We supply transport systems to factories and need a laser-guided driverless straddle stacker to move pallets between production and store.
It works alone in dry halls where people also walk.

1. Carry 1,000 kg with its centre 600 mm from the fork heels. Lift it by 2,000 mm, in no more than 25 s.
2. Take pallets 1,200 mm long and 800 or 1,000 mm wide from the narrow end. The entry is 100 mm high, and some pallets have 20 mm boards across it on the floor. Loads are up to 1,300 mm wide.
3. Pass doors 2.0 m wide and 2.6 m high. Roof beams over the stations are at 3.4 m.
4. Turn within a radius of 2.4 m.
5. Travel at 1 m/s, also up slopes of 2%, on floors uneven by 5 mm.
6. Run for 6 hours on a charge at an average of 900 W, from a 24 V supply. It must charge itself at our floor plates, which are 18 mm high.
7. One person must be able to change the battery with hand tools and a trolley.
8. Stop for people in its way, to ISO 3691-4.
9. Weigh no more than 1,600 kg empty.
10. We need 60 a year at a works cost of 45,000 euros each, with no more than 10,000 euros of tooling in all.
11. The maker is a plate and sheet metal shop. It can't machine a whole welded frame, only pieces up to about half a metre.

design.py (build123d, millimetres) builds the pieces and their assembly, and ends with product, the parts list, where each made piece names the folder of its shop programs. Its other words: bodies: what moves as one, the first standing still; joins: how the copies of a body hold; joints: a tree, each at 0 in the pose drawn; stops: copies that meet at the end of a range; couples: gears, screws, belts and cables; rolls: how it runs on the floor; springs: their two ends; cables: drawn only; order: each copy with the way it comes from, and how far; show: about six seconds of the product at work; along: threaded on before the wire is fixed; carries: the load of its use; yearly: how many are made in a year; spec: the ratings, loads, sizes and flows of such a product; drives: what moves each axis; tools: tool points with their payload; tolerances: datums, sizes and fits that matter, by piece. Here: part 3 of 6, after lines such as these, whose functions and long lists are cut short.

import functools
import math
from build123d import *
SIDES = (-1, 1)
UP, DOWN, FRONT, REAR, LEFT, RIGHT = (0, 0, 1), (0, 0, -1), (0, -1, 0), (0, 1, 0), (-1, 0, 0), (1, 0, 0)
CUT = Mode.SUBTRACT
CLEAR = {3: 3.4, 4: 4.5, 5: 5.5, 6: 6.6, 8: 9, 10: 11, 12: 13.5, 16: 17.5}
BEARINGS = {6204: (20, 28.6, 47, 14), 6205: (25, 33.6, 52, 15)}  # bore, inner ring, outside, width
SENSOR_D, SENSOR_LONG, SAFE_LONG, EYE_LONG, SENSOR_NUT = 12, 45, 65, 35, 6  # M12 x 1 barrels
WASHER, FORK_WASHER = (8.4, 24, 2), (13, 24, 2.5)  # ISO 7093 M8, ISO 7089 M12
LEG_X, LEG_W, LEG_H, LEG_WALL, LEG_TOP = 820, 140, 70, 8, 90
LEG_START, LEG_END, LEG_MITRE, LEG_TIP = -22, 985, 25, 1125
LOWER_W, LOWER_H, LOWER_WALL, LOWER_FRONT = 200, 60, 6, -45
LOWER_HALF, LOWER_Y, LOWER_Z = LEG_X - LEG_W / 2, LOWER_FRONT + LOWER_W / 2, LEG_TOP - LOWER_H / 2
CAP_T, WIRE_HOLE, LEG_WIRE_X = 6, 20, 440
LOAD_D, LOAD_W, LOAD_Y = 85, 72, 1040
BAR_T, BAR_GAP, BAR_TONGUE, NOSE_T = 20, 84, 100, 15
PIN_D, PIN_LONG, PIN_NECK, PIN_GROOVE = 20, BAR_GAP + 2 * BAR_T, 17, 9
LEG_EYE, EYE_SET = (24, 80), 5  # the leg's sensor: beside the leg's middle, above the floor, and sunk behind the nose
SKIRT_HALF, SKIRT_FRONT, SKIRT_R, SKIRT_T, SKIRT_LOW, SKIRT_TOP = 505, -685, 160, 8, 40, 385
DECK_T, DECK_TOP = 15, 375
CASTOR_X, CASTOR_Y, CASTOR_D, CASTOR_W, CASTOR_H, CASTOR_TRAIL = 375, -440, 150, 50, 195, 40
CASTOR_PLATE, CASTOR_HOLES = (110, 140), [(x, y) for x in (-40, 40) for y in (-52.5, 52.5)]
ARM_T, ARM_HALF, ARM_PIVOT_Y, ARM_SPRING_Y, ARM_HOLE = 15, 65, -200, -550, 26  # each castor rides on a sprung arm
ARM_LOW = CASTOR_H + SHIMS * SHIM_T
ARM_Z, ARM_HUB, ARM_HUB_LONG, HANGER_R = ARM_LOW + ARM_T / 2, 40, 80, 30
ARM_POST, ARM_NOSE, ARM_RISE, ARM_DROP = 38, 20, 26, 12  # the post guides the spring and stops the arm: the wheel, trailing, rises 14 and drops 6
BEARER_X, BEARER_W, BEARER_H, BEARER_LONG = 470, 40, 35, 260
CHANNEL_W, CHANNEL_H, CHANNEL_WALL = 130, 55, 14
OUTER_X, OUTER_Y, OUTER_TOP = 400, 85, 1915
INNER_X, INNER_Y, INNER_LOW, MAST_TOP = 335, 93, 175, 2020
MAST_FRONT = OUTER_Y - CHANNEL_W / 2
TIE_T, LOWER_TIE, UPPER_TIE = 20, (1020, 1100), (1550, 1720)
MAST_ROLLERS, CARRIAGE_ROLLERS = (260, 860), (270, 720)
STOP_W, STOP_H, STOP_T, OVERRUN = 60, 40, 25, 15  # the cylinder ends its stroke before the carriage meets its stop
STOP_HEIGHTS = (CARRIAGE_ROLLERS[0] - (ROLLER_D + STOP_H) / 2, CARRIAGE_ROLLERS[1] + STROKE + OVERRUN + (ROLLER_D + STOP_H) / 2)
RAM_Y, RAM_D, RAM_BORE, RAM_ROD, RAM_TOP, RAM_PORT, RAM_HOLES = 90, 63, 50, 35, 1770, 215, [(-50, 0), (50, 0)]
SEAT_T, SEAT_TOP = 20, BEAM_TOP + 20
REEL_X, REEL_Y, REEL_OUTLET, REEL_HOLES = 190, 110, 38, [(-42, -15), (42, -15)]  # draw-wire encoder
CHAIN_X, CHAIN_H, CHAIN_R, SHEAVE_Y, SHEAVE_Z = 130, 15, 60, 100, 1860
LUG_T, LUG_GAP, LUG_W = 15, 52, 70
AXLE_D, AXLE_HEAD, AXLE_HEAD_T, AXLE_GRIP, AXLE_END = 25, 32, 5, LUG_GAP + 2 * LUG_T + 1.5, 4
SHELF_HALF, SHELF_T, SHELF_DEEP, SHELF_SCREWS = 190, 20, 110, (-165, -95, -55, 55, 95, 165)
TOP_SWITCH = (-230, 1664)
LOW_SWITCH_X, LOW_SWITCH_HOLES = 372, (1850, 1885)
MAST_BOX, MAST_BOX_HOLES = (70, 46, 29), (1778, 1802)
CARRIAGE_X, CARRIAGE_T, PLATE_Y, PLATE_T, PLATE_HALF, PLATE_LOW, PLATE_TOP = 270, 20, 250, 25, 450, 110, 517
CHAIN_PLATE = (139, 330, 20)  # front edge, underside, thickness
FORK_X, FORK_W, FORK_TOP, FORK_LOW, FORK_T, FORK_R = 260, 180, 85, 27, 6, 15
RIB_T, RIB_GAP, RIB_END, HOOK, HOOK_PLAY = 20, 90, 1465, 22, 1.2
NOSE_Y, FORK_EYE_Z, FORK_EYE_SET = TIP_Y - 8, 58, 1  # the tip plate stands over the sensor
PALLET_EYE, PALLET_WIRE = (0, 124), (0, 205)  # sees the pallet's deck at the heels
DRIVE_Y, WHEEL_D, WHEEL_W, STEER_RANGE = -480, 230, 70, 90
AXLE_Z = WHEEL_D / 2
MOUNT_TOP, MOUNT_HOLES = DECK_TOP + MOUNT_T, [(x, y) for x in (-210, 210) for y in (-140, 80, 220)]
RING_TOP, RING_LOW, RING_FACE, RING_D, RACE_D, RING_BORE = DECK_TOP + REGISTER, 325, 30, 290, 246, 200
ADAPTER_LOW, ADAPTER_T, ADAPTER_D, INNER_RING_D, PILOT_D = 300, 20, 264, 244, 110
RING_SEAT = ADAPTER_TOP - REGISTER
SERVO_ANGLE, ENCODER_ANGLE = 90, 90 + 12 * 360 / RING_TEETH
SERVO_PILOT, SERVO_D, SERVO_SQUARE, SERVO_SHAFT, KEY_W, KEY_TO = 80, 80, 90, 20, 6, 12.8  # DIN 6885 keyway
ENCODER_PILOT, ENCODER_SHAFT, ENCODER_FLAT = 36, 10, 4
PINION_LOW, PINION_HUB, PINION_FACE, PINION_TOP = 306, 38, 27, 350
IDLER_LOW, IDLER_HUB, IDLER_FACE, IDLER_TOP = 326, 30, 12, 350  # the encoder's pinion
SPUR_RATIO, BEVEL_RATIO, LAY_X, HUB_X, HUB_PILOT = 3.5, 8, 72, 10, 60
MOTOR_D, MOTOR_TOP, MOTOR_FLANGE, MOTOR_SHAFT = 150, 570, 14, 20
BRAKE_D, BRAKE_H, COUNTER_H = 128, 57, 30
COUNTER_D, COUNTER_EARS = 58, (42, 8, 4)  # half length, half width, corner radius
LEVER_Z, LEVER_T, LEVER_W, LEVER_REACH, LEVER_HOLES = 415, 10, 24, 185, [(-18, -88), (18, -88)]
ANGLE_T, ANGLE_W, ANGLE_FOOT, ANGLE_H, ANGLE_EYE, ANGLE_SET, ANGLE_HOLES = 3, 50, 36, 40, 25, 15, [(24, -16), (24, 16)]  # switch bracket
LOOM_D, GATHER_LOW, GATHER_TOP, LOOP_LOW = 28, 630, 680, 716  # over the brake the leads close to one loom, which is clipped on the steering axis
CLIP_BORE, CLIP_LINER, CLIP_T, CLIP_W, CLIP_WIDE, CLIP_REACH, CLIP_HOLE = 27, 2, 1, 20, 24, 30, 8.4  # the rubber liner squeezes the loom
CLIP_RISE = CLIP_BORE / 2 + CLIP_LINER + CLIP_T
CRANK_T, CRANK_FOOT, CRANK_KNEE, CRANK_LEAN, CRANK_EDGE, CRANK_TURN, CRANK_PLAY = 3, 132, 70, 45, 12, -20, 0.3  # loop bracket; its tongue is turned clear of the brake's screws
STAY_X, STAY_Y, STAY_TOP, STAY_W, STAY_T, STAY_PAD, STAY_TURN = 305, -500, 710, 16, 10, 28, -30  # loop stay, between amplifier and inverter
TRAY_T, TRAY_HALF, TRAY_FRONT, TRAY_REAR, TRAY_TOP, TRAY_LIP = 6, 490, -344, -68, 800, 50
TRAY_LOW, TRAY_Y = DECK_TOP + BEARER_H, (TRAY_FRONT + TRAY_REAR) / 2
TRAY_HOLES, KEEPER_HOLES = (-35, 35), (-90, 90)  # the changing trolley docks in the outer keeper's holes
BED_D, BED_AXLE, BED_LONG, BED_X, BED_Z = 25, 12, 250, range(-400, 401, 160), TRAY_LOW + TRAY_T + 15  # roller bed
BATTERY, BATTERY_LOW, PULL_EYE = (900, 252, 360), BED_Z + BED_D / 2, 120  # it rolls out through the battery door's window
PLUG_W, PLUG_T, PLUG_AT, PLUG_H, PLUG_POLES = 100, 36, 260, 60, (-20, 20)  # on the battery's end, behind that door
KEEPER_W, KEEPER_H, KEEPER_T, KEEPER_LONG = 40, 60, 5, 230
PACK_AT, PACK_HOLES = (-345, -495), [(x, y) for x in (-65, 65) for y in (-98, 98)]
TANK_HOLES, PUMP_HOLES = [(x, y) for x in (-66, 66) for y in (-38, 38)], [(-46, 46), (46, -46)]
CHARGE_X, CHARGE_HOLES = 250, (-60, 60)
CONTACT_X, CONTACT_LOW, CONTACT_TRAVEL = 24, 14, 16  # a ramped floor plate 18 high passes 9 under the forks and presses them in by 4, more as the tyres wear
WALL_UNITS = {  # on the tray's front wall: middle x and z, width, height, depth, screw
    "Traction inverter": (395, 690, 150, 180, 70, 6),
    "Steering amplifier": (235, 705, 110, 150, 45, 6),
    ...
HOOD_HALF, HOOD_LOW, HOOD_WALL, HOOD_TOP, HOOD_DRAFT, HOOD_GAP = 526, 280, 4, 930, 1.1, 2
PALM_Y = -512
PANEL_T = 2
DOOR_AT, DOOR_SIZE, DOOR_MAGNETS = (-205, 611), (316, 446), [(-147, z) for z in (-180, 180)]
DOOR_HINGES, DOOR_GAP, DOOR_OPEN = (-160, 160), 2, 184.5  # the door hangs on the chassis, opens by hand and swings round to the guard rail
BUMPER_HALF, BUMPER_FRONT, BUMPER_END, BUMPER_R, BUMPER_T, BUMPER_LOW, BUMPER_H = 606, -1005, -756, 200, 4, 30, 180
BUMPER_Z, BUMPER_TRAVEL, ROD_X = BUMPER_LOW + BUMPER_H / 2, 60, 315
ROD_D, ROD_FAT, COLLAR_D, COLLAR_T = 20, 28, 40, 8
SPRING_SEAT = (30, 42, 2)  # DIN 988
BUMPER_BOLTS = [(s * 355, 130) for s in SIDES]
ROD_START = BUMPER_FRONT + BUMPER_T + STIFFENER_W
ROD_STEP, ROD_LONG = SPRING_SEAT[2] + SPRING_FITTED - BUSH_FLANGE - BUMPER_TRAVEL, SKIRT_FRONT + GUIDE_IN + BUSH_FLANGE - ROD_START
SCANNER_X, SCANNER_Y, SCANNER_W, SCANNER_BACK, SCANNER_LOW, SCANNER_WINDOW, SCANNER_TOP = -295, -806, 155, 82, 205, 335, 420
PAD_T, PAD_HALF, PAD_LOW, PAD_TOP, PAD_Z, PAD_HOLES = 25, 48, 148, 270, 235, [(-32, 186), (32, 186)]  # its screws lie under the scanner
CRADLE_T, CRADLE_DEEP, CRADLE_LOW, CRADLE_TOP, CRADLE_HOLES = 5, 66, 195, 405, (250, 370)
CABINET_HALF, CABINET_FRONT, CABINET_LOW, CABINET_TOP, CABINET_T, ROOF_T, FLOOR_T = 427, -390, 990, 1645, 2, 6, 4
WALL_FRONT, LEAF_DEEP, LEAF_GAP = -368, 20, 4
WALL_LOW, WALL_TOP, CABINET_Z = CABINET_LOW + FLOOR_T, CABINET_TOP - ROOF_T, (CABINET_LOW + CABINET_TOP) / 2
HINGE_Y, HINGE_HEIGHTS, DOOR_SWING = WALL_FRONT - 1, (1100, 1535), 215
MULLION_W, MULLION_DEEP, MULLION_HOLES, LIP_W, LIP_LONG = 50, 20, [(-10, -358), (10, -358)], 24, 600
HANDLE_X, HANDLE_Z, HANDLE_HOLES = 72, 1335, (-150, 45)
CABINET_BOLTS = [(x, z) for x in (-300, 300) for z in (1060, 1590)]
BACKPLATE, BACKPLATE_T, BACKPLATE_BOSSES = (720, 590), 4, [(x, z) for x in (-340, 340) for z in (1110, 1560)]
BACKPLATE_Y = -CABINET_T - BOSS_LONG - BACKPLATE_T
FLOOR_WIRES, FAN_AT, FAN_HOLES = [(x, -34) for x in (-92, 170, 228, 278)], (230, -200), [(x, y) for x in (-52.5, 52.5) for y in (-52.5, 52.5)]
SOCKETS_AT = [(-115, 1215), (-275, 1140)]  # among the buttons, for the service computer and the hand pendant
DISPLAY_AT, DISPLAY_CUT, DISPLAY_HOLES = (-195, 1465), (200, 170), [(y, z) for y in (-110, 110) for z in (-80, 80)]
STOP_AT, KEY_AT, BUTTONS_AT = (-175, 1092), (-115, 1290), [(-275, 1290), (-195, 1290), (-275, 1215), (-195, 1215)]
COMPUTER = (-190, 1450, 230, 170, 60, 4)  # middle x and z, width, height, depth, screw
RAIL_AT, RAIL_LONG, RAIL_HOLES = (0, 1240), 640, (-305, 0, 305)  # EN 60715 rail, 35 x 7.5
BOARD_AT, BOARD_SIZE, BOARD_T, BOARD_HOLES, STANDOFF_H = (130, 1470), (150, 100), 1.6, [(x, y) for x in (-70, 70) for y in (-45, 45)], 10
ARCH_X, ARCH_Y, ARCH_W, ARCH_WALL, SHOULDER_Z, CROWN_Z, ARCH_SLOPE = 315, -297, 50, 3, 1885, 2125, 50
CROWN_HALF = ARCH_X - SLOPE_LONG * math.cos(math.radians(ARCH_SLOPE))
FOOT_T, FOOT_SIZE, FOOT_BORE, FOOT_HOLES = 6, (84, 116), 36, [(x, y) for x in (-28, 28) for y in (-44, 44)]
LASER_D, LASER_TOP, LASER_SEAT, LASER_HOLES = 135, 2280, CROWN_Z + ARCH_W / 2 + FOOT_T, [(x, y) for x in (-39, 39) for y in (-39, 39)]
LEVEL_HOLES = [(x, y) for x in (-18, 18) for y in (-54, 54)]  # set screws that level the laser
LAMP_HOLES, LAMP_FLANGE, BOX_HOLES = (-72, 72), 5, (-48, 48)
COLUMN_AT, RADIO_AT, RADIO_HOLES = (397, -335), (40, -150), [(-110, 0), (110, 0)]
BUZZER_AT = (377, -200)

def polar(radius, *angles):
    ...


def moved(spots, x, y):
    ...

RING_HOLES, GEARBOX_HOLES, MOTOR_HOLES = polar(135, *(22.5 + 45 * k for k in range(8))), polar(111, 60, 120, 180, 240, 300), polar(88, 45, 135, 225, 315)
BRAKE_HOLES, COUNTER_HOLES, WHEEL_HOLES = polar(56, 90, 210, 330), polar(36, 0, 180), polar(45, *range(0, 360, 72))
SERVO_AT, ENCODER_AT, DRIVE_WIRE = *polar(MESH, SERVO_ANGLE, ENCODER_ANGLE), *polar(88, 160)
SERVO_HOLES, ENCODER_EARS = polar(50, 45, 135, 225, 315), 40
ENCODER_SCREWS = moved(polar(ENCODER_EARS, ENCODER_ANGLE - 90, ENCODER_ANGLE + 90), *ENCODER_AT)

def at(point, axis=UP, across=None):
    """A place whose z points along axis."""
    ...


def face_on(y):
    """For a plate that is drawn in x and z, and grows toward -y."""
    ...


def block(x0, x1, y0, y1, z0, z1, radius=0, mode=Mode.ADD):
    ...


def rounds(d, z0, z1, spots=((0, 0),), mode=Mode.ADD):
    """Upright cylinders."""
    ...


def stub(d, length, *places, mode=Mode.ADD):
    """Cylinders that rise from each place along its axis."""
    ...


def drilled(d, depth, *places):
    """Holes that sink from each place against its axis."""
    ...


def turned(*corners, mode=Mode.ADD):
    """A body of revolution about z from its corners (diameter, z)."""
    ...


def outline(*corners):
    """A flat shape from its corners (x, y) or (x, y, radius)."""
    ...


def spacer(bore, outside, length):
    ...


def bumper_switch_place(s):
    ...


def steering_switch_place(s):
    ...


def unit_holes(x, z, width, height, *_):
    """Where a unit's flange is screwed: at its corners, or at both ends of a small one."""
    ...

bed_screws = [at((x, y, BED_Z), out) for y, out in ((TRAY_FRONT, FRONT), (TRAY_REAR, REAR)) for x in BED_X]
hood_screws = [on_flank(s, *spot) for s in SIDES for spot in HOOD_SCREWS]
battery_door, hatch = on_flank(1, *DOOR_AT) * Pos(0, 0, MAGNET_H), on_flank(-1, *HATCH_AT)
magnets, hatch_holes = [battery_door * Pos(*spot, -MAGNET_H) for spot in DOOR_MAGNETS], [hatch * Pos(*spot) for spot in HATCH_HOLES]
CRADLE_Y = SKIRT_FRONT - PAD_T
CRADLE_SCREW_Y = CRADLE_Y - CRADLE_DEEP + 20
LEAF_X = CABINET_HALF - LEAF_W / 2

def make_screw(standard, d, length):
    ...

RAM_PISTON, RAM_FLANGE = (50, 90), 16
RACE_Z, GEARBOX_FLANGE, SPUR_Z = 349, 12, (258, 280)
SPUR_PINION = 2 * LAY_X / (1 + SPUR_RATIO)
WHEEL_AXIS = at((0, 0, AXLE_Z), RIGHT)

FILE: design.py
def make_slewing_ring_inner():
    with BuildPart() as ring:
        rounds(INNER_RING_D, RING_SEAT, RING_TOP - 5)
        rounds(RACE_D + 8, RACE_Z - 6, RACE_Z + 6)  # the row of balls
        rounds(RING_BORE, RING_SEAT, RING_TOP, mode=CUT)
        rounds(12, RING_SEAT, RING_SEAT + 25, GEARBOX_HOLES, CUT)
    return ring.part


def along_axle(d, x0, x1, mode=Mode.ADD):
    stub(d, x1 - x0, WHEEL_AXIS * Pos(0, 0, x0), mode=mode)


def make_gearbox_housing():
    under, (low, high) = ADAPTER_LOW - GEARBOX_FLANGE, SPUR_Z
    with BuildPart() as housing:
        rounds(250, under, ADAPTER_LOW)
        rounds(PILOT_D - 0.05, ADAPTER_LOW, ADAPTER_LOW + 6)
        rounds(64, low - 13, under)
        rounds(128, low - 13, under, [(LAY_X, 0)])
        block(44, 112, -44, 44, AXLE_Z, low - 13, 16)
        along_axle(152, 44, 112)
        along_axle(96, HUB_X + 14.2, 44)
        rounds(CLEAR[12], under, ADAPTER_LOW, GEARBOX_HOLES, CUT)
        rounds(WIRE_HOLE, under, ADAPTER_LOW, [DRIVE_WIRE], CUT)
        rounds(SPUR_PINION + 1, low - 0.1, high + 0.1, mode=CUT)
        rounds(30.1, high, ADAPTER_LOW + 6, mode=CUT)
        rounds(SPUR_PINION * SPUR_RATIO + 2, low - 0.1, high + 0.1, [(LAY_X, 0)], CUT)
        rounds(25.1, AXLE_Z + 45, high, [(LAY_X, 0)], CUT)
        along_axle(45.1, HUB_X, 104.1, CUT)
        along_axle(134, LAY_X + 10.4, 94.1, CUT)
    return housing.part


def shaft_key(z0, z1, mode=Mode.ADD):
    """DIN 6885 key of a 20 mm shaft, or its way."""
    block(0, KEY_TO - 0.3 * (mode == Mode.ADD), -KEY_W / 2, KEY_W / 2, z0, z1, mode=mode)


def make_gearbox_input():  # gears are drawn as pitch bodies
    with BuildPart() as pinion:
        rounds(SPUR_PINION, *SPUR_Z)
        rounds(30, SPUR_Z[1], ADAPTER_LOW + 6)
        rounds(MOTOR_SHAFT, SPUR_Z[1], ADAPTER_LOW + 6, mode=CUT)
        shaft_key(SPUR_Z[1], ADAPTER_LOW + 6, CUT)
    return pinion.part


def make_gearbox_lay_shaft():
    wheel = SPUR_PINION * SPUR_RATIO - 1
    with BuildPart() as shaft:
        turned((0, AXLE_Z + 48), (14, AXLE_Z + 48), (20, AXLE_Z + 68), (25, AXLE_Z + 68), (25, SPUR_Z[0]), (wheel, SPUR_Z[0]), (wheel, SPUR_Z[1]), (0, SPUR_Z[1]))
    return shaft.part


def make_gearbox_output():
    with BuildPart() as hub:
        along_axle(HUB_PILOT - 0.05, HUB_X - 10, HUB_X)
        along_axle(120, HUB_X, HUB_X + 14)
        along_axle(45, HUB_X + 14, 104)
        along_axle(132, LAY_X + 10.5, 94)  # crown wheel
        stub(12, 14, *[WHEEL_AXIS * Pos(x, y, HUB_X) for x, y in WHEEL_HOLES], mode=CUT)
    return hub.part


WHEEL_WEB = 12


def make_drive_wheel():
    half, web = WHEEL_W / 2, HUB_X - WHEEL_WEB
    with BuildPart() as wheel:
        turned((HUB_PILOT, web), (150, web), (166, -half), (WHEEL_D - 14, -half), (WHEEL_D, 7 - half), (WHEEL_D, half - 7), (WHEEL_D - 14, half), (166, half), (156, HUB_X), (HUB_PILOT, HUB_X))
        rounds(CLEAR[12], web, HUB_X, WHEEL_HOLES, CUT)
    return wheel.part


TERMINAL_X, TERMINAL_TOP, TERMINAL_PITCH = 97, 545, 26


def make_traction_stator():
    with BuildPart() as stator:
        rounds(PILOT_D - 0.05, RING_SEAT - 6, RING_SEAT)
        rounds(RING_BORE - 4, RING_SEAT, RING_SEAT + MOTOR_FLANGE)
        rounds(MOTOR_D, RING_SEAT, MOTOR_TOP)
        rounds(8, LEVER_Z + 25, MOTOR_TOP - 15, polar(MOTOR_D / 2, 67.5, 90, 112.5, 180, 202.5, 247.5, 292.5))  # cooling ribs
        block(-32, 32, -100, -60, LEVER_Z - 30, LEVER_Z, 4)
        block(60, TERMINAL_X + 15, -42, 42, TERMINAL_TOP - 70, TERMINAL_TOP - 10, 6)
        rounds(14, TERMINAL_TOP - 10, TERMINAL_TOP, [(TERMINAL_X, k * TERMINAL_PITCH) for k in (-1, 0, 1)])
        rounds(CLEAR[8], RING_SEAT, RING_SEAT + MOTOR_FLANGE, MOTOR_HOLES, CUT)
        rounds(WIRE_HOLE + 4, RING_SEAT, RING_SEAT + MOTOR_FLANGE, [DRIVE_WIRE], CUT)
        rounds(8, LEVER_Z - 20, LEVER_Z, LEVER_HOLES, CUT)
        rounds(6, MOTOR_TOP - 16, MOTOR_TOP, BRAKE_HOLES, CUT)
        rounds(89, 379.9, 510.1, mode=CUT)
        rounds(MOTOR_SHAFT + 0.1, RING_SEAT - 6, MOTOR_TOP, mode=CUT)
    return stator.part


def make_traction_rotor():
    with BuildPart() as rotor:
        rounds(MOTOR_SHAFT, SPUR_Z[1] + 2, MOTOR_TOP + BRAKE_H + 22)
        rounds(88, 380, 510)
        shaft_key(SPUR_Z[1] + 4, ADAPTER_LOW + 4)
        shaft_key(MOTOR_TOP + 9, MOTOR_TOP + 29)
        shaft_key(MOTOR_TOP + BRAKE_H + 4, MOTOR_TOP + BRAKE_H + 20)
    return rotor.part


def make_brake_body():
    top = MOTOR_TOP + BRAKE_H
    with BuildPart() as brake:
        rounds(BRAKE_D, MOTOR_TOP, MOTOR_TOP + 9)
        rounds(10, MOTOR_TOP, top, BRAKE_HOLES)
        rounds(BRAKE_D - 1, MOTOR_TOP + 18.2, MOTOR_TOP + 25)  # armature plate
        rounds(BRAKE_D, MOTOR_TOP + 25, top)
        rounds(35, MOTOR_TOP, top, mode=CUT)
        rounds(6.4, MOTOR_TOP, top, BRAKE_HOLES, CUT)
        rounds(4, top - 10, top, COUNTER_HOLES, CUT)
    return brake.part


def make_brake_disc():
    with BuildPart() as disc:
        rounds(95, MOTOR_TOP + 9.3, MOTOR_TOP + 17.9)  # drawn released
        rounds(34, MOTOR_TOP + 9.3, MOTOR_TOP + 29)
        rounds(MOTOR_SHAFT, MOTOR_TOP, MOTOR_TOP + 29, mode=CUT)
        shaft_key(MOTOR_TOP, MOTOR_TOP + 29, CUT)
    return disc.part


def make_traction_encoder():
    low, (x, y, radius) = MOTOR_TOP + BRAKE_H, COUNTER_EARS
    with BuildPart() as case:
        block(-x, x, -y, y, low, low + 2, radius)
        rounds(COUNTER_D, low, low + COUNTER_H)
        rounds(30.2, low, low + 24, mode=CUT)
        rounds(CLEAR[4], low, low + 2, COUNTER_HOLES, CUT)
        drilled(6, 29, at((0, -29, low + 12), FRONT))  # the way to the hub's set screw
    return case.part


def make_traction_encoder_hub():
    with BuildPart() as hub:
        add(spacer(MOTOR_SHAFT + 0.02, 30, 20))
        shaft_key(0, 20, CUT)
        drilled(4, 15, at((0, -15, 10), FRONT))
    return hub.part


SERVO_FLANGE, SERVO_LOW, ENCODER_LOW = 10, 70, 240


def make_steering_motor():
    under = ADAPTER_LOW - SERVO_FLANGE
    with BuildPart() as case:
        block(-SERVO_SQUARE / 2, SERVO_SQUARE / 2, -SERVO_SQUARE / 2, SERVO_SQUARE / 2, under, ADAPTER_LOW, 6)
        turned((0, SERVO_LOW), (SERVO_D - 14, SERVO_LOW), (SERVO_D - 4, SERVO_LOW + 8), (SERVO_D - 4, 195), (SERVO_D, 195), (SERVO_D, under), (SERVO_PILOT - 0.05, under), (SERVO_PILOT - 0.05, ADAPTER_LOW + 3), (0, ADAPTER_LOW + 3))
        stub(18, 22, at((-30, 0, 170), LEFT))
        rounds(CLEAR[6], under, ADAPTER_LOW, SERVO_HOLES, CUT)
        rounds(25.1, under - 20, ADAPTER_LOW + 3, mode=CUT)
        rounds(56.1, under - 30.1, under - 9.9, mode=CUT)
    return case.part


def make_steering_motor_shaft():
    under = ADAPTER_LOW - SERVO_FLANGE
    with BuildPart() as shaft:
        turned((0, under - 30), (56, under - 30), (56, under - 10), (25, under - 10), (25, PINION_LOW), (SERVO_SHAFT - 0.02, PINION_LOW), (SERVO_SHAFT - 0.02, PINION_TOP - 0.5), (0, PINION_TOP - 0.5))
        shaft_key(PINION_LOW + 6, PINION_TOP - 6)
        drilled(8, 19, at((0, 0, PINION_TOP - 0.5)))
    return shaft.part


def make_steering_encoder():
    with BuildPart() as case:
        block(-ENCODER_EARS - 8, ENCODER_EARS + 8, -10, 10, ADAPTER_LOW - 5, ADAPTER_LOW, 6)
        rounds(58, ENCODER_LOW, ADAPTER_LOW)
        rounds(ENCODER_PILOT - 0.05, ADAPTER_LOW, ADAPTER_LOW + 10)
        rounds(CLEAR[6], ADAPTER_LOW - 5, ADAPTER_LOW, polar(ENCODER_EARS, 0, 180), CUT)
        rounds(ENCODER_SHAFT + 0.1, ADAPTER_LOW - 20, ADAPTER_LOW + 10, mode=CUT)
        rounds(24.1, ADAPTER_LOW - 20.1, ADAPTER_LOW - 9.9, mode=CUT)
    return case.part


def make_steering_encoder_shaft():
    with BuildPart() as shaft:
        rounds(24, ADAPTER_LOW - 20, ADAPTER_LOW - 10)
        rounds(ENCODER_SHAFT - 0.02, ADAPTER_LOW - 10, IDLER_TOP)
        block(-ENCODER_SHAFT, ENCODER_SHAFT, ENCODER_FLAT, ENCODER_SHAFT, IDLER_LOW, IDLER_TOP, mode=CUT)
    return shaft.part


# Bought units of the power stage

def make_battery():
    long, wide, high = BATTERY
    with BuildPart() as battery:
        block(-long / 2, long / 2, -wide / 2, wide / 2, 0, high, 6)
        block(5 - long / 2, long / 2 - 5, 5 - wide / 2, wide / 2 - 5, high - 25, high, mode=CUT)
        rounds(30, high - 25, high - 12, [(74 * k - 407, -40) for k in range(12)])  # twelve cells
        block(long / 2, long / 2 + PLUG_T + 8, -PLUG_W / 2 - 4, PLUG_W / 2 + 4, PLUG_AT - PLUG_H, PLUG_AT)  # socket
        block(long / 2 + 12, long / 2 + PLUG_T - 4, 8 - PLUG_W / 2, PLUG_W / 2 - 8, PLUG_AT - 30, PLUG_AT, mode=CUT)
        block(long / 2 - 12, long / 2 + 44, -24, 24, PULL_EYE, PULL_EYE + 10, 10)  # the trolley's hook pulls here
        rounds(24, PULL_EYE, PULL_EYE + 10, [(long / 2 + 22, 0)], CUT)
    return battery.part


BED_SPAN, BED_THREAD = TRAY_REAR - TRAY_FRONT - 2 * TRAY_T, 12


def make_bed_axle():
    with BuildPart() as axle:
        rounds(BED_AXLE, -BED_SPAN / 2, BED_SPAN / 2)
        rounds(BED_AXLE + 4, 10 - BED_LONG / 2, BED_LONG / 2 - 10)
        drilled(6, BED_THREAD, *[at((0, 0, s * BED_SPAN / 2), (0, 0, s)) for s in SIDES])
    return axle.part


def make_bed_roller():
    with BuildPart() as roller:
        add(spacer(BED_AXLE + 0.1, BED_D, BED_LONG).moved(Pos(0, 0, -BED_LONG / 2)))
        rounds(BED_D - 4, 9.9 - BED_LONG / 2, BED_LONG / 2 - 9.9, mode=CUT)
    return roller.part

def make_battery_plug():
    with BuildPart() as plug:
        block(-PLUG_T / 2, PLUG_T / 2, -PLUG_W / 2, PLUG_W / 2, 0, PLUG_H, 6)
        block(8.1 - PLUG_T / 2, PLUG_T / 2 - 8.1, 8.1 - PLUG_W / 2, PLUG_W / 2 - 8.1, -28, 0, 2)
    return plug.part


PACK_FOOT, TANK_H, VALVE_H, PUMP_H = 6, 200, 60, 175
OUTLET = (40, 117, TANK_H - 10)


def make_power_pack_tank():
    with BuildPart() as tank:
        block(-80, 80, -112, 112, 0, PACK_FOOT, 10)
        block(-80, 80, -82, 82, PACK_FOOT, TANK_H, 16)
        rounds(CLEAR[10], 0, PACK_FOOT, PACK_HOLES, CUT)
        rounds(26, TANK_H, TANK_H + 18, [(-50, -68)])  # filler and breather
        rounds(6, TANK_H - 14, TANK_H, TANK_HOLES, CUT)
    return tank.part


def make_power_pack_block():
    with BuildPart() as valves:
        block(-55, 55, -53, 55, TANK_H, TANK_H + VALVE_H, 4)
        block(-76, 76, -48, 48, TANK_H, TANK_H + PACK_FOOT, 8)
        rounds(CLEAR[6], TANK_H, TANK_H + PACK_FOOT, TANK_HOLES, CUT)
        rounds(6, TANK_H + VALVE_H - 14, TANK_H + VALVE_H, PUMP_HOLES, CUT)
        stub(36, 50, at((20, -50, TANK_H + 30), FRONT))  # proportional lowering valve
        bleed = at((-20, 55, TANK_H + 30), REAR)
        stub(16, 20, bleed)  # manual lowering valve, a needle that opens the cylinder's line to the tank
        stub(30, 12, bleed * Pos(0, 0, 20))  # its knob
        stub(22, 16, at((-55, 0, TANK_H + 30), LEFT))  # relief valve
        stub(22, 25, at((55, 0, TANK_H + 35), RIGHT))  # pressure transducer
        stub(18, OUTLET[1] - 46, at((OUTLET[0], 55, TANK_H + 30), REAR))  # outlet, with a G1/4 elbow that points down
        rounds(17, OUTLET[2], TANK_H + 30, [OUTLET[:2]])
    return valves.part


def make_power_pack_motor():
    low = TANK_H + VALVE_H
    with BuildPart() as motor:
        turned((0, low), (114, low), (114, low + PUMP_H - 12), (100, low + PUMP_H), (0, low + PUMP_H))
        block(-55, 55, -55, 55, low, low + PACK_FOOT, 6)
        rounds(CLEAR[6], low, low + PACK_FOOT, PUMP_HOLES, CUT)
        stub(12, 20, *[at((50, y, low + PUMP_H - 35), RIGHT) for y in (-18, 18)])
    return motor.part


UNIT_FLANGE, STUD_H = 4, 10
STUDS = {  # power terminals on the units' fronts
    "Traction inverter": [(-30, -60), (30, -60), (-35, 60), (0, 60), (35, 60)],
    "Main fuse": [(-22, 0), (22, 0)],
    "Main contactor": [(-16, 28), (16, 28)],
    "Branch fuses": [(0, -20), (-30, 18), (0, 18), (30, 18)],
    "Pump contactor": [(-11, 28), (11, 28)],
    "Power terminals": [(-18, 0), (18, 0)],
    "Steering amplifier": [(-15, -55), (15, -55)],
    "Junction box": [(x, y) for y in (-54, -18, 18, 54) for x in (-24, 0, 24)],
}


def make_flanged_unit(width, height, depth, screw, studs=(), fins=()):
    with BuildPart() as unit:
        block(-width / 2, width / 2, -height / 2, height / 2, 0, UNIT_FLANGE, 4)
        block(18 - width / 2, width / 2 - 18, -height / 2, height / 2, UNIT_FLANGE, depth, 4)
        rounds(CLEAR[screw], 0, UNIT_FLANGE, unit_holes(0, 0, width, height), CUT)
        if studs:
            rounds(14, depth, depth + STUD_H, studs)
        for x in fins:
            block(x - 4, x + 4, -height / 2, height / 2, depth - 10, depth, mode=CUT)
    return unit.part


CHARGE_DEEP, CHARGE_HALF, CONTACT_W, CONTACT_LONG, CONTACT_RIM = 90, 30, 32, 70, -22


def make_charging_block():
    with BuildPart() as holder:
        block(-72, 72, -16, 16, 0, 10, 4)
        block(-48, 48, -CHARGE_HALF, CHARGE_HALF, 0, CHARGE_DEEP, 4)
        rounds(CLEAR[6], 0, 10, [(x, 0) for x in CHARGE_HOLES], CUT)
        for x in (-CONTACT_X, CONTACT_X):
            for half, y0, y1 in ((CONTACT_W / 2 + 0.2, -CHARGE_HALF, CONTACT_RIM), (CONTACT_W / 2 + 3.2, CONTACT_RIM, CONTACT_RIM + 4 + CONTACT_TRAVEL)):
                block(x - half, x + half, y0, y1, (CHARGE_DEEP - CONTACT_LONG) / 2 - 0.2, (CHARGE_DEEP + CONTACT_LONG) / 2 + 0.2, mode=CUT)
    return holder.part


def make_charging_contact():
    face, z0, z1, half = CONTACT_LOW - LOWER_Z, (CHARGE_DEEP - CONTACT_LONG) / 2, (CHARGE_DEEP + CONTACT_LONG) / 2, CONTACT_W / 2
    with BuildPart() as contact:
        extrude(Plane.YZ * outline((CONTACT_RIM, z0), (face + 8, z0), (face, z0 + 18), (face, z1 - 18), (face + 8, z1), (CONTACT_RIM, z1)), half, both=True)
        block(-half - 3, half + 3, CONTACT_RIM, CONTACT_RIM + 4, z0, z1)
    return contact.part


# Bought units on the outside

def make_scanner_body():
    half = SCANNER_W / 2
    with BuildPart() as body:
        extrude(Pos(0, 0, SCANNER_LOW) * outline((-half, SCANNER_BACK), (-half, -half, half - 1), (half, -half, half - 1), (half, SCANNER_BACK)), SCANNER_TOP - SCANNER_LOW)
        block(-half, half, -half, 22, SCANNER_WINDOW, SCANNER_TOP - 14, mode=CUT)
        drilled(6, 12, *[at((s * half, CRADLE_SCREW_Y - SCANNER_Y, z), (s, 0, 0)) for s in SIDES for z in CRADLE_HOLES])
    return body.part


def make_scanner_window():
    with BuildPart() as window:
        turned((0, SCANNER_WINDOW), (SCANNER_W - 40, SCANNER_WINDOW), (SCANNER_W - 8, SCANNER_TOP - 14), (0, SCANNER_TOP - 14))
        block(-SCANNER_W, SCANNER_W, 22, SCANNER_W, SCANNER_WINDOW, SCANNER_TOP, mode=CUT)
    return window.part


LASER_BASE = 46


def make_laser_base():
    with BuildPart() as base:
        turned((0, 0), (LASER_D, 0), (LASER_D, 22), (LASER_D - 30, LASER_BASE), (0, LASER_BASE))
        rounds(6, 0, 14, LASER_HOLES, CUT)
    return base.part


def make_laser_head():
    with BuildPart() as head:
        rounds(98, LASER_BASE, LASER_TOP - LASER_SEAT)
        fillet(head.edges().group_by(Axis.Z)[-1], 14)
    return head.part


def make_laser_box():
    with BuildPart() as box:
        block(-56, 56, -10, 10, 0, 3, 4)
        block(-38, 38, -25, 25, 0, 58, 6)
        rounds(CLEAR[3], 0, 3, [(x, 0) for x in BOX_HOLES], CUT)
    return box.part


def make_lamp():
    with BuildPart() as lamp:
        block(-63, 63, -20, 20, 0, 32, 18)
        fillet(lamp.edges().group_by(Axis.Z)[-1], 16)
        block(-80, 80, -20, 20, 0, LAMP_FLANGE, 14)
        rounds(CLEAR[3], 0, LAMP_FLANGE, [(x, 0) for x in LAMP_HOLES], CUT)
    return lamp.part


COLUMN = (115, 505, 570, 635)  # the tops of its foot, light, neck and sounder, above the roof


def make_column_foot():
    with BuildPart() as foot:
        turned((0, -15), (22, -15), (22, 0), (54, 0), (54, 10), (42, 16), (42, COLUMN[0]), (0, COLUMN[0]))
    return foot.part


def make_column_light():
    with BuildPart() as light:
        rounds(58, *COLUMN[:2])
        chamfer(light.edges().filter_by(GeomType.CIRCLE), 5)
    return light.part


def make_column_neck():
    with BuildPart() as neck:
        rounds(30, *COLUMN[1:3])
    return neck.part


def make_column_sounder():
    with BuildPart() as sounder:
        rounds(42, *COLUMN[2:])
        fillet(sounder.edges().group_by(Axis.Z)[-1], 15)
    return sounder.part


def make_radio():
    with BuildPart() as radio:
        block(-98, 98, -50, 50, 0, 55, 12)
        fillet(radio.edges().group_by(Axis.Z)[-1], 8)
        block(-120, 120, -25, 25, 0, 4, 8)
        rounds(CLEAR[6], 0, 4, RADIO_HOLES, CUT)
        rounds(12, 50, 95, [(-75, 0), (-25, 0)])  # stub aerials
    return radio.part


PANEL_STEM = 15


def make_buzzer():
    with BuildPart() as buzzer:
        rounds(46, 0, 46)
        fillet(buzzer.edges().group_by(Axis.Z)[-1], 16)
        rounds(22, -PANEL_STEM, 0)
    return buzzer.part


def make_panel_socket():
    with BuildPart() as socket:
        turned((0, -PANEL_STEM), (22, -PANEL_STEM), (22, 0), (30, 0), (30, 4), (26, 4), (26, 18), (24, 20), (0, 20))
    return socket.part


def make_stop_body():
    with BuildPart() as body:
        turned((0, -13), (22, -13), (22, 0), (29.5, 0), (29.5, 10), (27.5, 11), (0, 11))
    return body.part


def make_stop_head(d, high):
    with BuildPart() as head:
        rounds(d, 18, 18 + high)
        fillet(head.edges().group_by(Axis.Z)[-1], 0.5 * high)
        rounds(18, 11, 18)
    return head.part


STOP_DEEP = 47


def make_stop_contacts():
    with BuildPart() as contacts:
        block(-15, 15, -15, 15, -19, -13, 2)
        block(-10, 10, -19, 19, -STOP_DEEP, -19)
    return contacts.part


def make_push_button(key=False):
    with BuildPart() as button:
        turned((0, -STOP_DEEP), (19, -STOP_DEEP), (19, -13), (22, -13), (22, 0), (29.5, 0), (28, 10), (22, 10), (21, 12), (0, 12))
        if key:
            block(-1.2, 1.2, -10, 10, 12, 34)
    return button.part


DISPLAY_DEEP = 40


def make_display():
    wide, high = DISPLAY_CUT
    with BuildPart() as display:
        block(-wide / 2 - 18, wide / 2 + 18, -high / 2 - 18, high / 2 + 18, 0, 10, 8)
        block(1 - wide / 2, wide / 2 - 1, 1 - high / 2, high / 2 - 1, -DISPLAY_DEEP, 0, 4)
        block(-wide / 2, wide / 2, -high / 2, high / 2, 8, 10, mode=CUT)
        rounds(4, 0, 8, DISPLAY_HOLES, CUT)
    return display.part


def make_display_screen():
    wide, high = DISPLAY_CUT
    with BuildPart() as screen:
        block(1.5 - wide / 2, wide / 2 - 1.5, 1.5 - high / 2, high / 2 - 1.5, 8, 9.5)
    return screen.part


HINGE_D, HINGE_HALF, HINGE_NOSE, HINGE_PIN, HINGE_LIFT, HINGE_RING = 12, 29.5, 4.5, 7, 22, 1


def knuckle(up):
    """Half a drop-shaped hinge: a barrel with a round nose, and a square heel that is welded on."""
    with BuildPart() as half:
        rounds(HINGE_D, up * HINGE_RING / 2, up * (HINGE_RING / 2 + HINGE_HALF))
        fillet(half.edges().filter_by(GeomType.CIRCLE).sort_by(Axis((0, 0, 0), (0, 0, up)))[-1], HINGE_NOSE)
        block(0, HINGE_D / 2, 0, HINGE_D / 2, *sorted(up * (HINGE_RING / 2 + z) for z in (0, HINGE_HALF - HINGE_NOSE)))
    return half.part


def make_hinge_lower():
    with BuildPart() as half:
        add(knuckle(-1))
        rounds(HINGE_PIN, -HINGE_RING / 2, HINGE_LIFT)
        chamfer(half.edges().filter_by(GeomType.CIRCLE).sort_by(Axis.Z)[-1], 1)
    return half.part


def make_hinge_upper():
    with BuildPart() as half:
        add(knuckle(1))
        rounds(HINGE_PIN + 0.2, 0, HINGE_LIFT + 1, mode=CUT)
    return half.part


def make_hinge_ring():
    with BuildPart() as ring:
        Cylinder(HINGE_D / 2, HINGE_RING - 0.04)
        Cylinder(HINGE_PIN / 2 + 0.1, HINGE_RING, mode=CUT)
    return ring.part


CAM_Z = CABINET_FRONT - WALL_FRONT - MULLION_DEEP - 0.1  # the cam's front face, behind the mullion


def make_handle_plate():
    with BuildPart() as plate:
        block(-17, 17, -195, 78, 0, 8, 14)
        rounds(20, 8, 11, [(0, 55)])  # lock barrel
        rounds(22, -16, 0)
        rounds(12.1, -16, 8, mode=CUT)
        rounds(5, 0, 7, [(0, z) for z in HANDLE_HOLES], CUT)
    return plate.part


def make_handle_lever():
    with BuildPart() as lever:
        block(-12, 12, -180, 12, 11.2, 24, 11)
        rounds(22, 8.1, 12)
        rounds(12, CAM_Z, 8.1)
        block(-4, 4, -4, 4, CAM_Z - 4, CAM_Z)
    return lever.part


def make_handle_cam():
    with BuildPart() as cam:
        block(LIP_W / 2 + 1 - HANDLE_X, 12, -10, 10, CAM_Z - 4, CAM_Z, 6)
        rounds(18, CAM_Z, -16.1)
        rounds(12.05, CAM_Z, -16.1, mode=CUT)
        block(-4, 4, -4, 4, CAM_Z - 4, CAM_Z, mode=CUT)
    return cam.part


# Bought units inside the cabinet

FAN_H, GUARD_T, GUARD_BAR = 25, 6, 2


def make_fan_frame():
    with BuildPart() as frame:
        block(-60, 60, -60, 60, 0, FAN_H, 6)
        rounds(115.6, 0, FAN_H, mode=CUT)
        rounds(4.3, 0, FAN_H, FAN_HOLES, CUT)
        block(-59, 59, -3, 3, 0, 3)
        block(-3, 3, -59, 59, 0, 3)
        turned((0, 0), (42, 0), (42, 3), (10, 3), (10, 12), (30, 12), (30, 18), (0, 18))
    return frame.part


def make_fan_guard():  # its clip-on filter mat is not drawn
    with BuildPart() as guard:
        with BuildSketch():
            RectangleRounded(120, 120, 6)
            for radius in range(58, 7, -7):
                Circle(radius)
                Circle(radius - GUARD_BAR, mode=CUT)
            for angle in (45, 135):
                Rectangle(math.dist(FAN_HOLES[0], FAN_HOLES[-1]), 2 * GUARD_BAR, rotation=angle)
            with Locations(*FAN_HOLES):
                Circle(CLEAR[4] / 2, mode=CUT)
        extrude(amount=GUARD_T)
    return guard.part


def make_fan_rotor():
    with BuildPart() as rotor:
        rounds(42, 3.2, FAN_H - 1)
        with Locations(*[Rot(0, 0, 360 * k / 7) * Pos(37, 0, 14) * Rot(30, 0, 0) for k in range(7)]):
            Box(37, 18, 1.2)
        turned((0, 3), (10.2, 3), (10.2, 11.9), (30.2, 11.9), (30.2, 18.1), (0, 18.1), mode=CUT)
    return rotor.part


def make_din_rail():
    with BuildPart() as rail:
        block(-RAIL_LONG / 2, RAIL_LONG / 2, -13.5, 13.5, 0, 7.5)
        block(-RAIL_LONG / 2, RAIL_LONG / 2, -17.5, 17.5, 6.5, 7.5)
        block(-RAIL_LONG / 2, RAIL_LONG / 2, -12.5, 12.5, 1, 7.5, mode=CUT)
        rounds(CLEAR[4], 0, 1, [(x, 0) for x in RAIL_HOLES], CUT)
    return rail.part


def make_rail_unit(width, height, depth):
    with BuildPart() as unit:
        block(-width / 2, width / 2, -height / 2, height / 2, 2, depth - 18)
        block(-width / 2, width / 2, 14 - height / 2, height / 2 - 14, depth - 18, depth)
        block(-width / 2, width / 2, -13.6, 13.6, 0, 7.5, mode=CUT)  # its clip grips the rail's lips
        block(-width / 2, width / 2, -17.5, 17.5, 6.5, 7.5, mode=CUT)
        rounds(4, depth - 22, depth - 18, [(9 * k - width / 2, s * (height / 2 - 7)) for k in range(1, int(width / 9)) for s in SIDES], CUT)  # terminal screws
    return unit.part


# Where the pieces lie

DRIVE = Pos(0, DRIVE_Y, 0)
SERVO = DRIVE * Pos(*SERVO_AT)
ENCODER = DRIVE * Pos(*ENCODER_AT) * Rot(0, 0, ENCODER_ANGLE - 90)
CRANK = DRIVE * Rot(Z=CRANK_TURN)
PACK = Pos(*PACK_AT, DECK_TOP)
HANDLE = at((HANDLE_X, CABINET_FRONT, HANDLE_Z), FRONT)
RIGHT_DOOR = at((LEAF_X, CABINET_FRONT, CABINET_Z), REAR)
BACKPLATE_FACE = face_on(BACKPLATE_Y)
TRAY_FACE = face_on(TRAY_FRONT)
CHARGER = at((CHARGE_X, LOWER_FRONT, LOWER_Z), FRONT)
DISPLAY = at((CABINET_HALF, *DISPLAY_AT), RIGHT)
LASER = Pos(0, ARCH_Y, LASER_SEAT)
LASER_BOX = at((0, ARCH_Y, CROWN_Z - ARCH_W / 2), DOWN)
COLUMN_PLACE = Pos(*COLUMN_AT, CABINET_TOP)
BUZZER = Pos(*BUZZER_AT, CABINET_TOP)
FAN = Pos(*FAN_AT, WALL_LOW)
PLUG = Pos(BATTERY[0] / 2 + PLUG_T / 2 + 4, TRAY_Y, BATTERY_LOW + PLUG_AT)
WIRE_EYE = at((REEL_X, REEL_Y + REEL_OUTLET, CHAIN_PLATE[1]), DOWN)
SHELF_TOP, CHAIN_PLATE_TOP = UPPER_TIE[1] + SHELF_T, CHAIN_PLATE[1] + CHAIN_PLATE[2]
mitre, slope = math.radians(LEG_MITRE), math.radians(ARCH_SLOPE)

load_axles = [at((s * LEG_X, LOAD_Y, LOAD_D / 2), RIGHT) for s in SIDES]
load_bearings = [axle * Pos(0, 0, z) for axle in load_axles for z in (-LOAD_W / 2, LOAD_W / 2 - BEARINGS[6204][3])]
castors = [Pos(s * CASTOR_X, CASTOR_Y, CASTOR_H) for s in SIDES]
arm_pivots = [at((s * CASTOR_X, ARM_PIVOT_Y, ARM_Z), RIGHT) for s in SIDES]
arm_posts = [Pos(s * CASTOR_X, ARM_SPRING_Y, ARM_LOW - ARM_DROP) for s in SIDES]
arm_springs = [Pos(s * CASTOR_X, ARM_SPRING_Y, ARM_LOW + ARM_T) for s in SIDES]
bed = [at((x, TRAY_Y, BED_Z), REAR) for x in BED_X]
stubs = [at((s * x, y, z), (s, 0, 0)) for x, y, heights in ((INNER_X, OUTER_Y, MAST_ROLLERS), (CARRIAGE_X, INNER_Y, CARRIAGE_ROLLERS)) for s in SIDES for z in heights]
sheaves = [at((s * CHAIN_X, SHEAVE_Y, SHEAVE_Z), (s, 0, 0)) for s in SIDES]
sheave_bearings = [sheave * Pos(0, 0, z) for sheave in sheaves for z in (-BEARINGS[6205][3], 0)]
sheave_pins = [sheave * Pos(0, 0, -LUG_GAP / 2 - LUG_T) for sheave in sheaves]
stop_blocks = [at((s * (INNER_X - CHANNEL_WALL), INNER_Y, z), (-s, 0, 0)) for s in SIDES for z in STOP_HEIGHTS]
anchor_seats = [Pos(s * CHAIN_X, y, z) for y, z in ((SHEAVE_Y - CHAIN_R, SHELF_TOP), (SHEAVE_Y + CHAIN_R, CHAIN_PLATE_TOP)) for s in SIDES]
ANCHOR_RISE = 25
forks = [Pos(s * FORK_X, 0, 0) for s in SIDES]
switch_brackets = [DRIVE * Pos(0, 0, MOUNT_TOP) * steering_switch_place(s) for s in SIDES] + [bumper_switch_place(s) for s in SIDES]
switches = [bracket * at((-ANGLE_SET, 0, ANGLE_EYE), LEFT) for bracket in switch_brackets] + [at((TOP_SWITCH[0], MAST_FRONT + 5, TOP_SWITCH[1]), REAR)]
eyes = ([at((s * LEG_X + LEG_EYE[0], LEG_TIP - EYE_SET, LEG_EYE[1]), REAR) for s in SIDES] + [at((s * FORK_X, NOSE_Y - FORK_EYE_SET, FORK_EYE_Z), REAR) for s in SIDES]
        + [at((PALLET_EYE[0], PLATE_Y + PLATE_T - EYE_SET, PALLET_EYE[1]), REAR)])
sensor_nuts = ([switch * Pos(0, 0, z) for switch in switches[:4] for z in (-ANGLE_SET, -ANGLE_SET - ANGLE_T - SENSOR_NUT)] + [switches[4] * Pos(0, 0, -5 - TIE_T - SENSOR_NUT)]
               + [eye * Pos(0, 0, -wall - SENSOR_NUT) for eye, wall in zip(eyes, [NOSE_T - EYE_SET] * 2 + [FORK_T - FORK_EYE_SET] * 2 + [PLATE_T - EYE_SET])])
loop_clips = [CRANK * Pos(0, 0, LOOP_LOW), Pos(STAY_X, STAY_Y, STAY_TOP) * Rot(Z=STAY_TURN) * at((CLIP_REACH, 0, CLIP_RISE), REAR, LEFT)]
guides = [at((s * ROD_X, SKIRT_FRONT, BUMPER_Z), FRONT) for s in SIDES]
rods = [at((s * ROD_X, ROD_START, BUMPER_Z), REAR) for s in SIDES]
bumper_springs = [rod * Pos(0, 0, SPRING_SEAT[2]) for rod in rods]
bumper_bolts = [at((x, BUMPER_FRONT, z), FRONT) for x, z in BUMPER_BOLTS]
fork_seats = [fork * Pos(0, PLATE_Y + PLATE_T / 2, PLATE_TOP + RIB_T) for fork in forks]
stops = [at((s * CABINET_HALF, *STOP_AT), (s, 0, 0)) for s in SIDES] + [at((0, PALM_Y, HOOD_TOP))]
buttons = [at((CABINET_HALF, *spot), RIGHT) for spot in (*BUTTONS_AT, KEY_AT)]
sockets = [at((CABINET_HALF, *spot), RIGHT) for spot in SOCKETS_AT]
panel_nuts = [place * Pos(0, 0, -panel - 6) for place, panel in zip([*stops, *buttons, COLUMN_PLACE, BUZZER, *sockets], [CABINET_T, CABINET_T, HOOD_WALL, *[CABINET_T] * 5, ROOF_T, ROOF_T, CABINET_T, CABINET_T])]
hinges = [Pos(s * (CABINET_HALF + HINGE_D / 2), HINGE_Y, z) for s in SIDES for z in HINGE_HEIGHTS]
lower_hinges, upper_hinges = [[hinge * Rot(Z=turns[hinge.position.X > 0]) for hinge in hinges] for turns in ((0, 90), (-90, 180))]
door_hinges = [battery_door * at(((DOOR_SIZE[0] + DOOR_GAP) / 2, z, PANEL_T + HINGE_D / 2), REAR) for z in DOOR_HINGES]
slopes = [at((s * (ARCH_X + CROWN_HALF) / 2, ARCH_Y, (SHOULDER_Z + CROWN_Z) / 2), (-s * math.cos(slope), 0, math.sin(slope)), (s * math.sin(slope), 0, math.cos(slope))) for s in SIDES]
lamps = [tube * at((ARCH_W / 2, 0, 0), RIGHT, UP) for tube in slopes]
board_posts = [BACKPLATE_FACE * Pos(*spot) for spot in moved(BOARD_HOLES, *BOARD_AT)]


def on(place, spots, z, way=UP):
    """Screw heads that bear at height z of a place."""
    return [place * at((x, y, z), way) for x, y in spots]


HERE = Pos(0, 0, 0)
SCREWS = {  # standard, thread, length, where the heads bear
    "Wheel pin screw, thread lock": ("ISO4026", 8, 12, [at((s * LEG_X + k * (BAR_GAP + BAR_T) / 2, LOAD_Y, (LOAD_D - PIN_NECK) / 2 - 12), DOWN) for s in SIDES for k in SIDES]),
    "Castor screw, thread lock": ("ISO4762", 10, 25, [head for castor in castors for head in on(castor, CASTOR_HOLES, -6, DOWN)]),
    "Castor pin screw, thread lock": ("ISO4026", 8, 16, [at((s * CASTOR_X + k * (BAR_GAP + BAR_T) / 2, ARM_PIVOT_Y, ARM_Z - PIN_NECK / 2 - 16), DOWN) for s in SIDES for k in SIDES]),
    "Castor stop screw, thread lock": ("ISO4762", 10, 25, [post * at((0, 0, -COLLAR_T), DOWN) for post in arm_posts]),
    "Charging block screw, thread lock": ("ISO4762", 6, 16, on(CHARGER, [(x, 0) for x in CHARGE_HOLES], 10)),
    "Ring screw": ("ISO4762", 10, 35, on(DRIVE, RING_HOLES, MOUNT_TOP)),
    "Gearbox screw": ("ISO4762", 12, 50, on(DRIVE, GEARBOX_HOLES, ADAPTER_LOW - GEARBOX_FLANGE, DOWN)),
    "Wheel screw, thread lock": ("ISO4762", 12, 25, on(DRIVE * WHEEL_AXIS, WHEEL_HOLES, HUB_X - WHEEL_WEB, DOWN)),
    "Motor screw": ("ISO4762", 8, 30, on(DRIVE, MOTOR_HOLES, RING_SEAT + MOTOR_FLANGE)),
    "Brake screw, thread lock": ("ISO4762", 6, 70, on(DRIVE, BRAKE_HOLES, MOTOR_TOP + BRAKE_H + CRANK_T)),
    "Traction encoder screw, thread lock": ("ISO4762", 4, 10, on(DRIVE, COUNTER_HOLES, MOTOR_TOP + BRAKE_H + 2)),
    "Encoder hub screw": ("ISO4026", 4, 4, [DRIVE * at((0, -MOTOR_SHAFT / 2 - 4, MOTOR_TOP + BRAKE_H + 12), FRONT)]),
    "Steering motor screw": ("ISO4762", 6, 25, on(SERVO, SERVO_HOLES, ADAPTER_LOW - SERVO_FLANGE, DOWN)),
    "Steering encoder screw, thread lock": ("ISO4762", 6, 16, on(DRIVE, ENCODER_SCREWS, ADAPTER_LOW - 5, DOWN)),
    "Pinion screw, thread lock": ("ISO7380", 8, 16, [SERVO * Pos(0, 0, PINION_TOP + WASHER[2])]),
    "Encoder pinion screw": ("ISO4026", 4, 10, [ENCODER * at((0, ENCODER_FLAT + 10, (IDLER_LOW + IDLER_TOP - IDLER_FACE) / 2), REAR)]),
    "Lever screw": ("ISO4762", 8, 25, on(DRIVE, LEVER_HOLES, LEVER_Z + LEVER_T)),
    "Loop clip screw, thread lock": ("ISO4762", 8, 16, [clip * at((CLIP_REACH, 2 * CLIP_T - CLIP_RISE, 0), REAR) for clip in loop_clips]),
    "Bracket screw, thread lock": ("ISO4762", 5, 10, [head for bracket in switch_brackets for head in on(bracket, ANGLE_HOLES, ANGLE_T)]),
    "Drive plate screw": ("ISO4762", 12, 35, on(DRIVE, MOUNT_HOLES, MOUNT_TOP)),
    "Cylinder screw": ("ISO4762", 12, 35, on(Pos(0, RAM_Y), RAM_HOLES, SEAT_TOP + RAM_FLANGE)),
    "Rod screw, thread lock": ("ISO4762", 10, 40, [Pos(0, RAM_Y, MAST_TOP)]),
    "Height encoder screw, thread lock": ("ISO4762", 6, 16, on(Pos(REEL_X, REEL_Y), REEL_HOLES, SEAT_TOP + 5)),
    "Stop block screw": ("ISO4762", 12, 40, [stop * Pos(0, 0, STOP_T) for stop in stop_blocks]),
    "Sheave pin screw, thread lock": ("ISO4026", 8, 20, [at((s * CHAIN_X + k * (LUG_GAP + LUG_T) / 2, SHEAVE_Y, SHEAVE_Z - AXLE_D / 2 - 20), DOWN) for s in SIDES for k in SIDES]),
    "Shelf screw, thread lock": ("ISO4762", 10, 40, on(HERE, [(x, TIE_T / 2) for x in SHELF_SCREWS], SHELF_TOP)),  # 45 N m, on faces that are free of paint
    "Fork screw, thread lock": ("ISO4762", 12, 40, [seat * Pos(0, 0, FORK_WASHER[2]) for seat in fork_seats]),
    "Mast switch screw": ("ISO4762", 5, 40, on(face_on(MAST_FRONT), [(-LOW_SWITCH_X, z) for z in LOW_SWITCH_HOLES], 34)),
    "Mast box screw": ("ISO4762", 5, 35, on(face_on(MAST_FRONT), [(-LOW_SWITCH_X, z) for z in MAST_BOX_HOLES], MAST_BOX[2])),
    "Tray screw, thread lock": ("ISO4762", 10, 25, on(HERE, [(s * BEARER_X, TRAY_Y + y) for s in SIDES for y in TRAY_HOLES], TRAY_LOW + TRAY_T)),
    "Keeper screw, nylon patch": ("ISO4762", 10, 25, on(HERE, [(s * BEARER_X, TRAY_Y + y) for s in SIDES for y in KEEPER_HOLES], TRAY_LOW + TRAY_T + KEEPER_T)),
    "Bed screw, thread lock": ("ISO4762", 6, 16, bed_screws),
    "Power stage screw, thread lock": ("ISO4762", 6, 10, on(TRAY_FACE, [spot for unit in WALL_UNITS.values() for spot in unit_holes(*unit)], UNIT_FLANGE)),
    "Power pack screw, thread lock": ("ISO4762", 10, 20, on(PACK, PACK_HOLES, PACK_FOOT)),
    "Tank screw": ("ISO4762", 6, 16, on(PACK, TANK_HOLES, TANK_H + PACK_FOOT)),
    "Pump motor screw": ("ISO4762", 6, 16, on(PACK, PUMP_HOLES, TANK_H + VALVE_H + PACK_FOOT)),
    "Hood screw": ("ISO7380", 8, 20, [screw * Pos(0, 0, WASHER[2]) for screw in hood_screws]),
    "Panel screw": ("ISO7380", 4, 6, [hole * Pos(0, 0, PANEL_T) for hole in hatch_holes]),
    "Collar screw, thread lock": ("ISO4762", 10, 25, [rod * Pos(0, 0, ROD_LONG + COLLAR_T) for rod in rods]),
    "Bumper screw": ("ISO7380", 10, 70, bumper_bolts),
    "Scanner bracket screw, thread lock": ("ISO7380", 8, 16, on(face_on(CRADLE_Y), moved(PAD_HOLES, SCANNER_X, 0), CRADLE_T)),
    "Scanner screw, thread lock": ("ISO7380", 6, 12, [at((SCANNER_X + s * (SCANNER_W / 2 + CRADLE_T), CRADLE_SCREW_Y, z), (s, 0, 0)) for s in SIDES for z in CRADLE_HOLES]),
    "Cabinet screw, thread lock": ("ISO4762", 10, 20, on(face_on(0), CABINET_BOLTS, CABINET_T)),

    "Backplate screw, thread lock": ("ISO4762", 8, 12, on(BACKPLATE_FACE, BACKPLATE_BOSSES, 0)),
    "Computer screw, thread lock": ("ISO4762", 4, 8, on(BACKPLATE_FACE, unit_holes(*COMPUTER), UNIT_FLANGE)),
    "Rail screw, thread lock": ("ISO7380", 4, 5, on(BACKPLATE_FACE, moved([(x, 0) for x in RAIL_HOLES], *RAIL_AT), 1)),
    "Board screw": ("ISO4762", 3, 6, [post * Pos(0, 0, STANDOFF_H + BOARD_T) for post in board_posts]),
    "Fan screw": ("ISO4762", 4, 35, on(FAN, FAN_HOLES, FAN_H + GUARD_T)),
    "Display screw": ("ISO7380", 4, 8, on(DISPLAY, DISPLAY_HOLES, -CABINET_T, DOWN)),
    "Mullion screw, thread lock": ("ISO7380", 6, 16, on(HERE, MULLION_HOLES, CABINET_TOP) + on(HERE, MULLION_HOLES, CABINET_LOW, DOWN)),
    "Handle screw, thread lock": ("ISO4762", 5, 8, on(HANDLE, [(0, z) for z in HANDLE_HOLES], -CABINET_T, DOWN)),
    "Arch screw, thread lock": ("ISO7380", 6, 12, [head for s in SIDES for head in on(Pos(s * ARCH_X, ARCH_Y), FOOT_HOLES, CABINET_TOP + FOOT_T)]),
    "Radio screw": ("ISO7380", 6, 10, on(Pos(*RADIO_AT), RADIO_HOLES, CABINET_TOP + 4)),
    "Laser screw": ("ISO4762", 6, 16, on(LASER, LASER_HOLES, -FOOT_T, DOWN)),
    "Levelling screw, thread lock": ("ISO4026", 6, 6, on(LASER, LEVEL_HOLES, -FOOT_T, DOWN)),
    "Laser box screw, nylon patch": ("ISO7380", 3, 6, on(LASER_BOX, [(x, 0) for x in BOX_HOLES], 3)),
    "Lamp screw, nylon patch": ("ISO7380", 3, 8, [head for lamp in lamps for head in on(lamp, [(x, 0) for x in LAMP_HOLES], LAMP_FLANGE)]),
}


def placed(piece, places):
    return [place * piece for place in places]


def screws(name):
    *size, heads = SCREWS[name]
    return placed(make_screw(*size), heads)


def wall_unit(name):
    x, z, *size = WALL_UNITS[name]
    return TRAY_FACE * Pos(x, z) * make_flanged_unit(*size, STUDS.get(name))
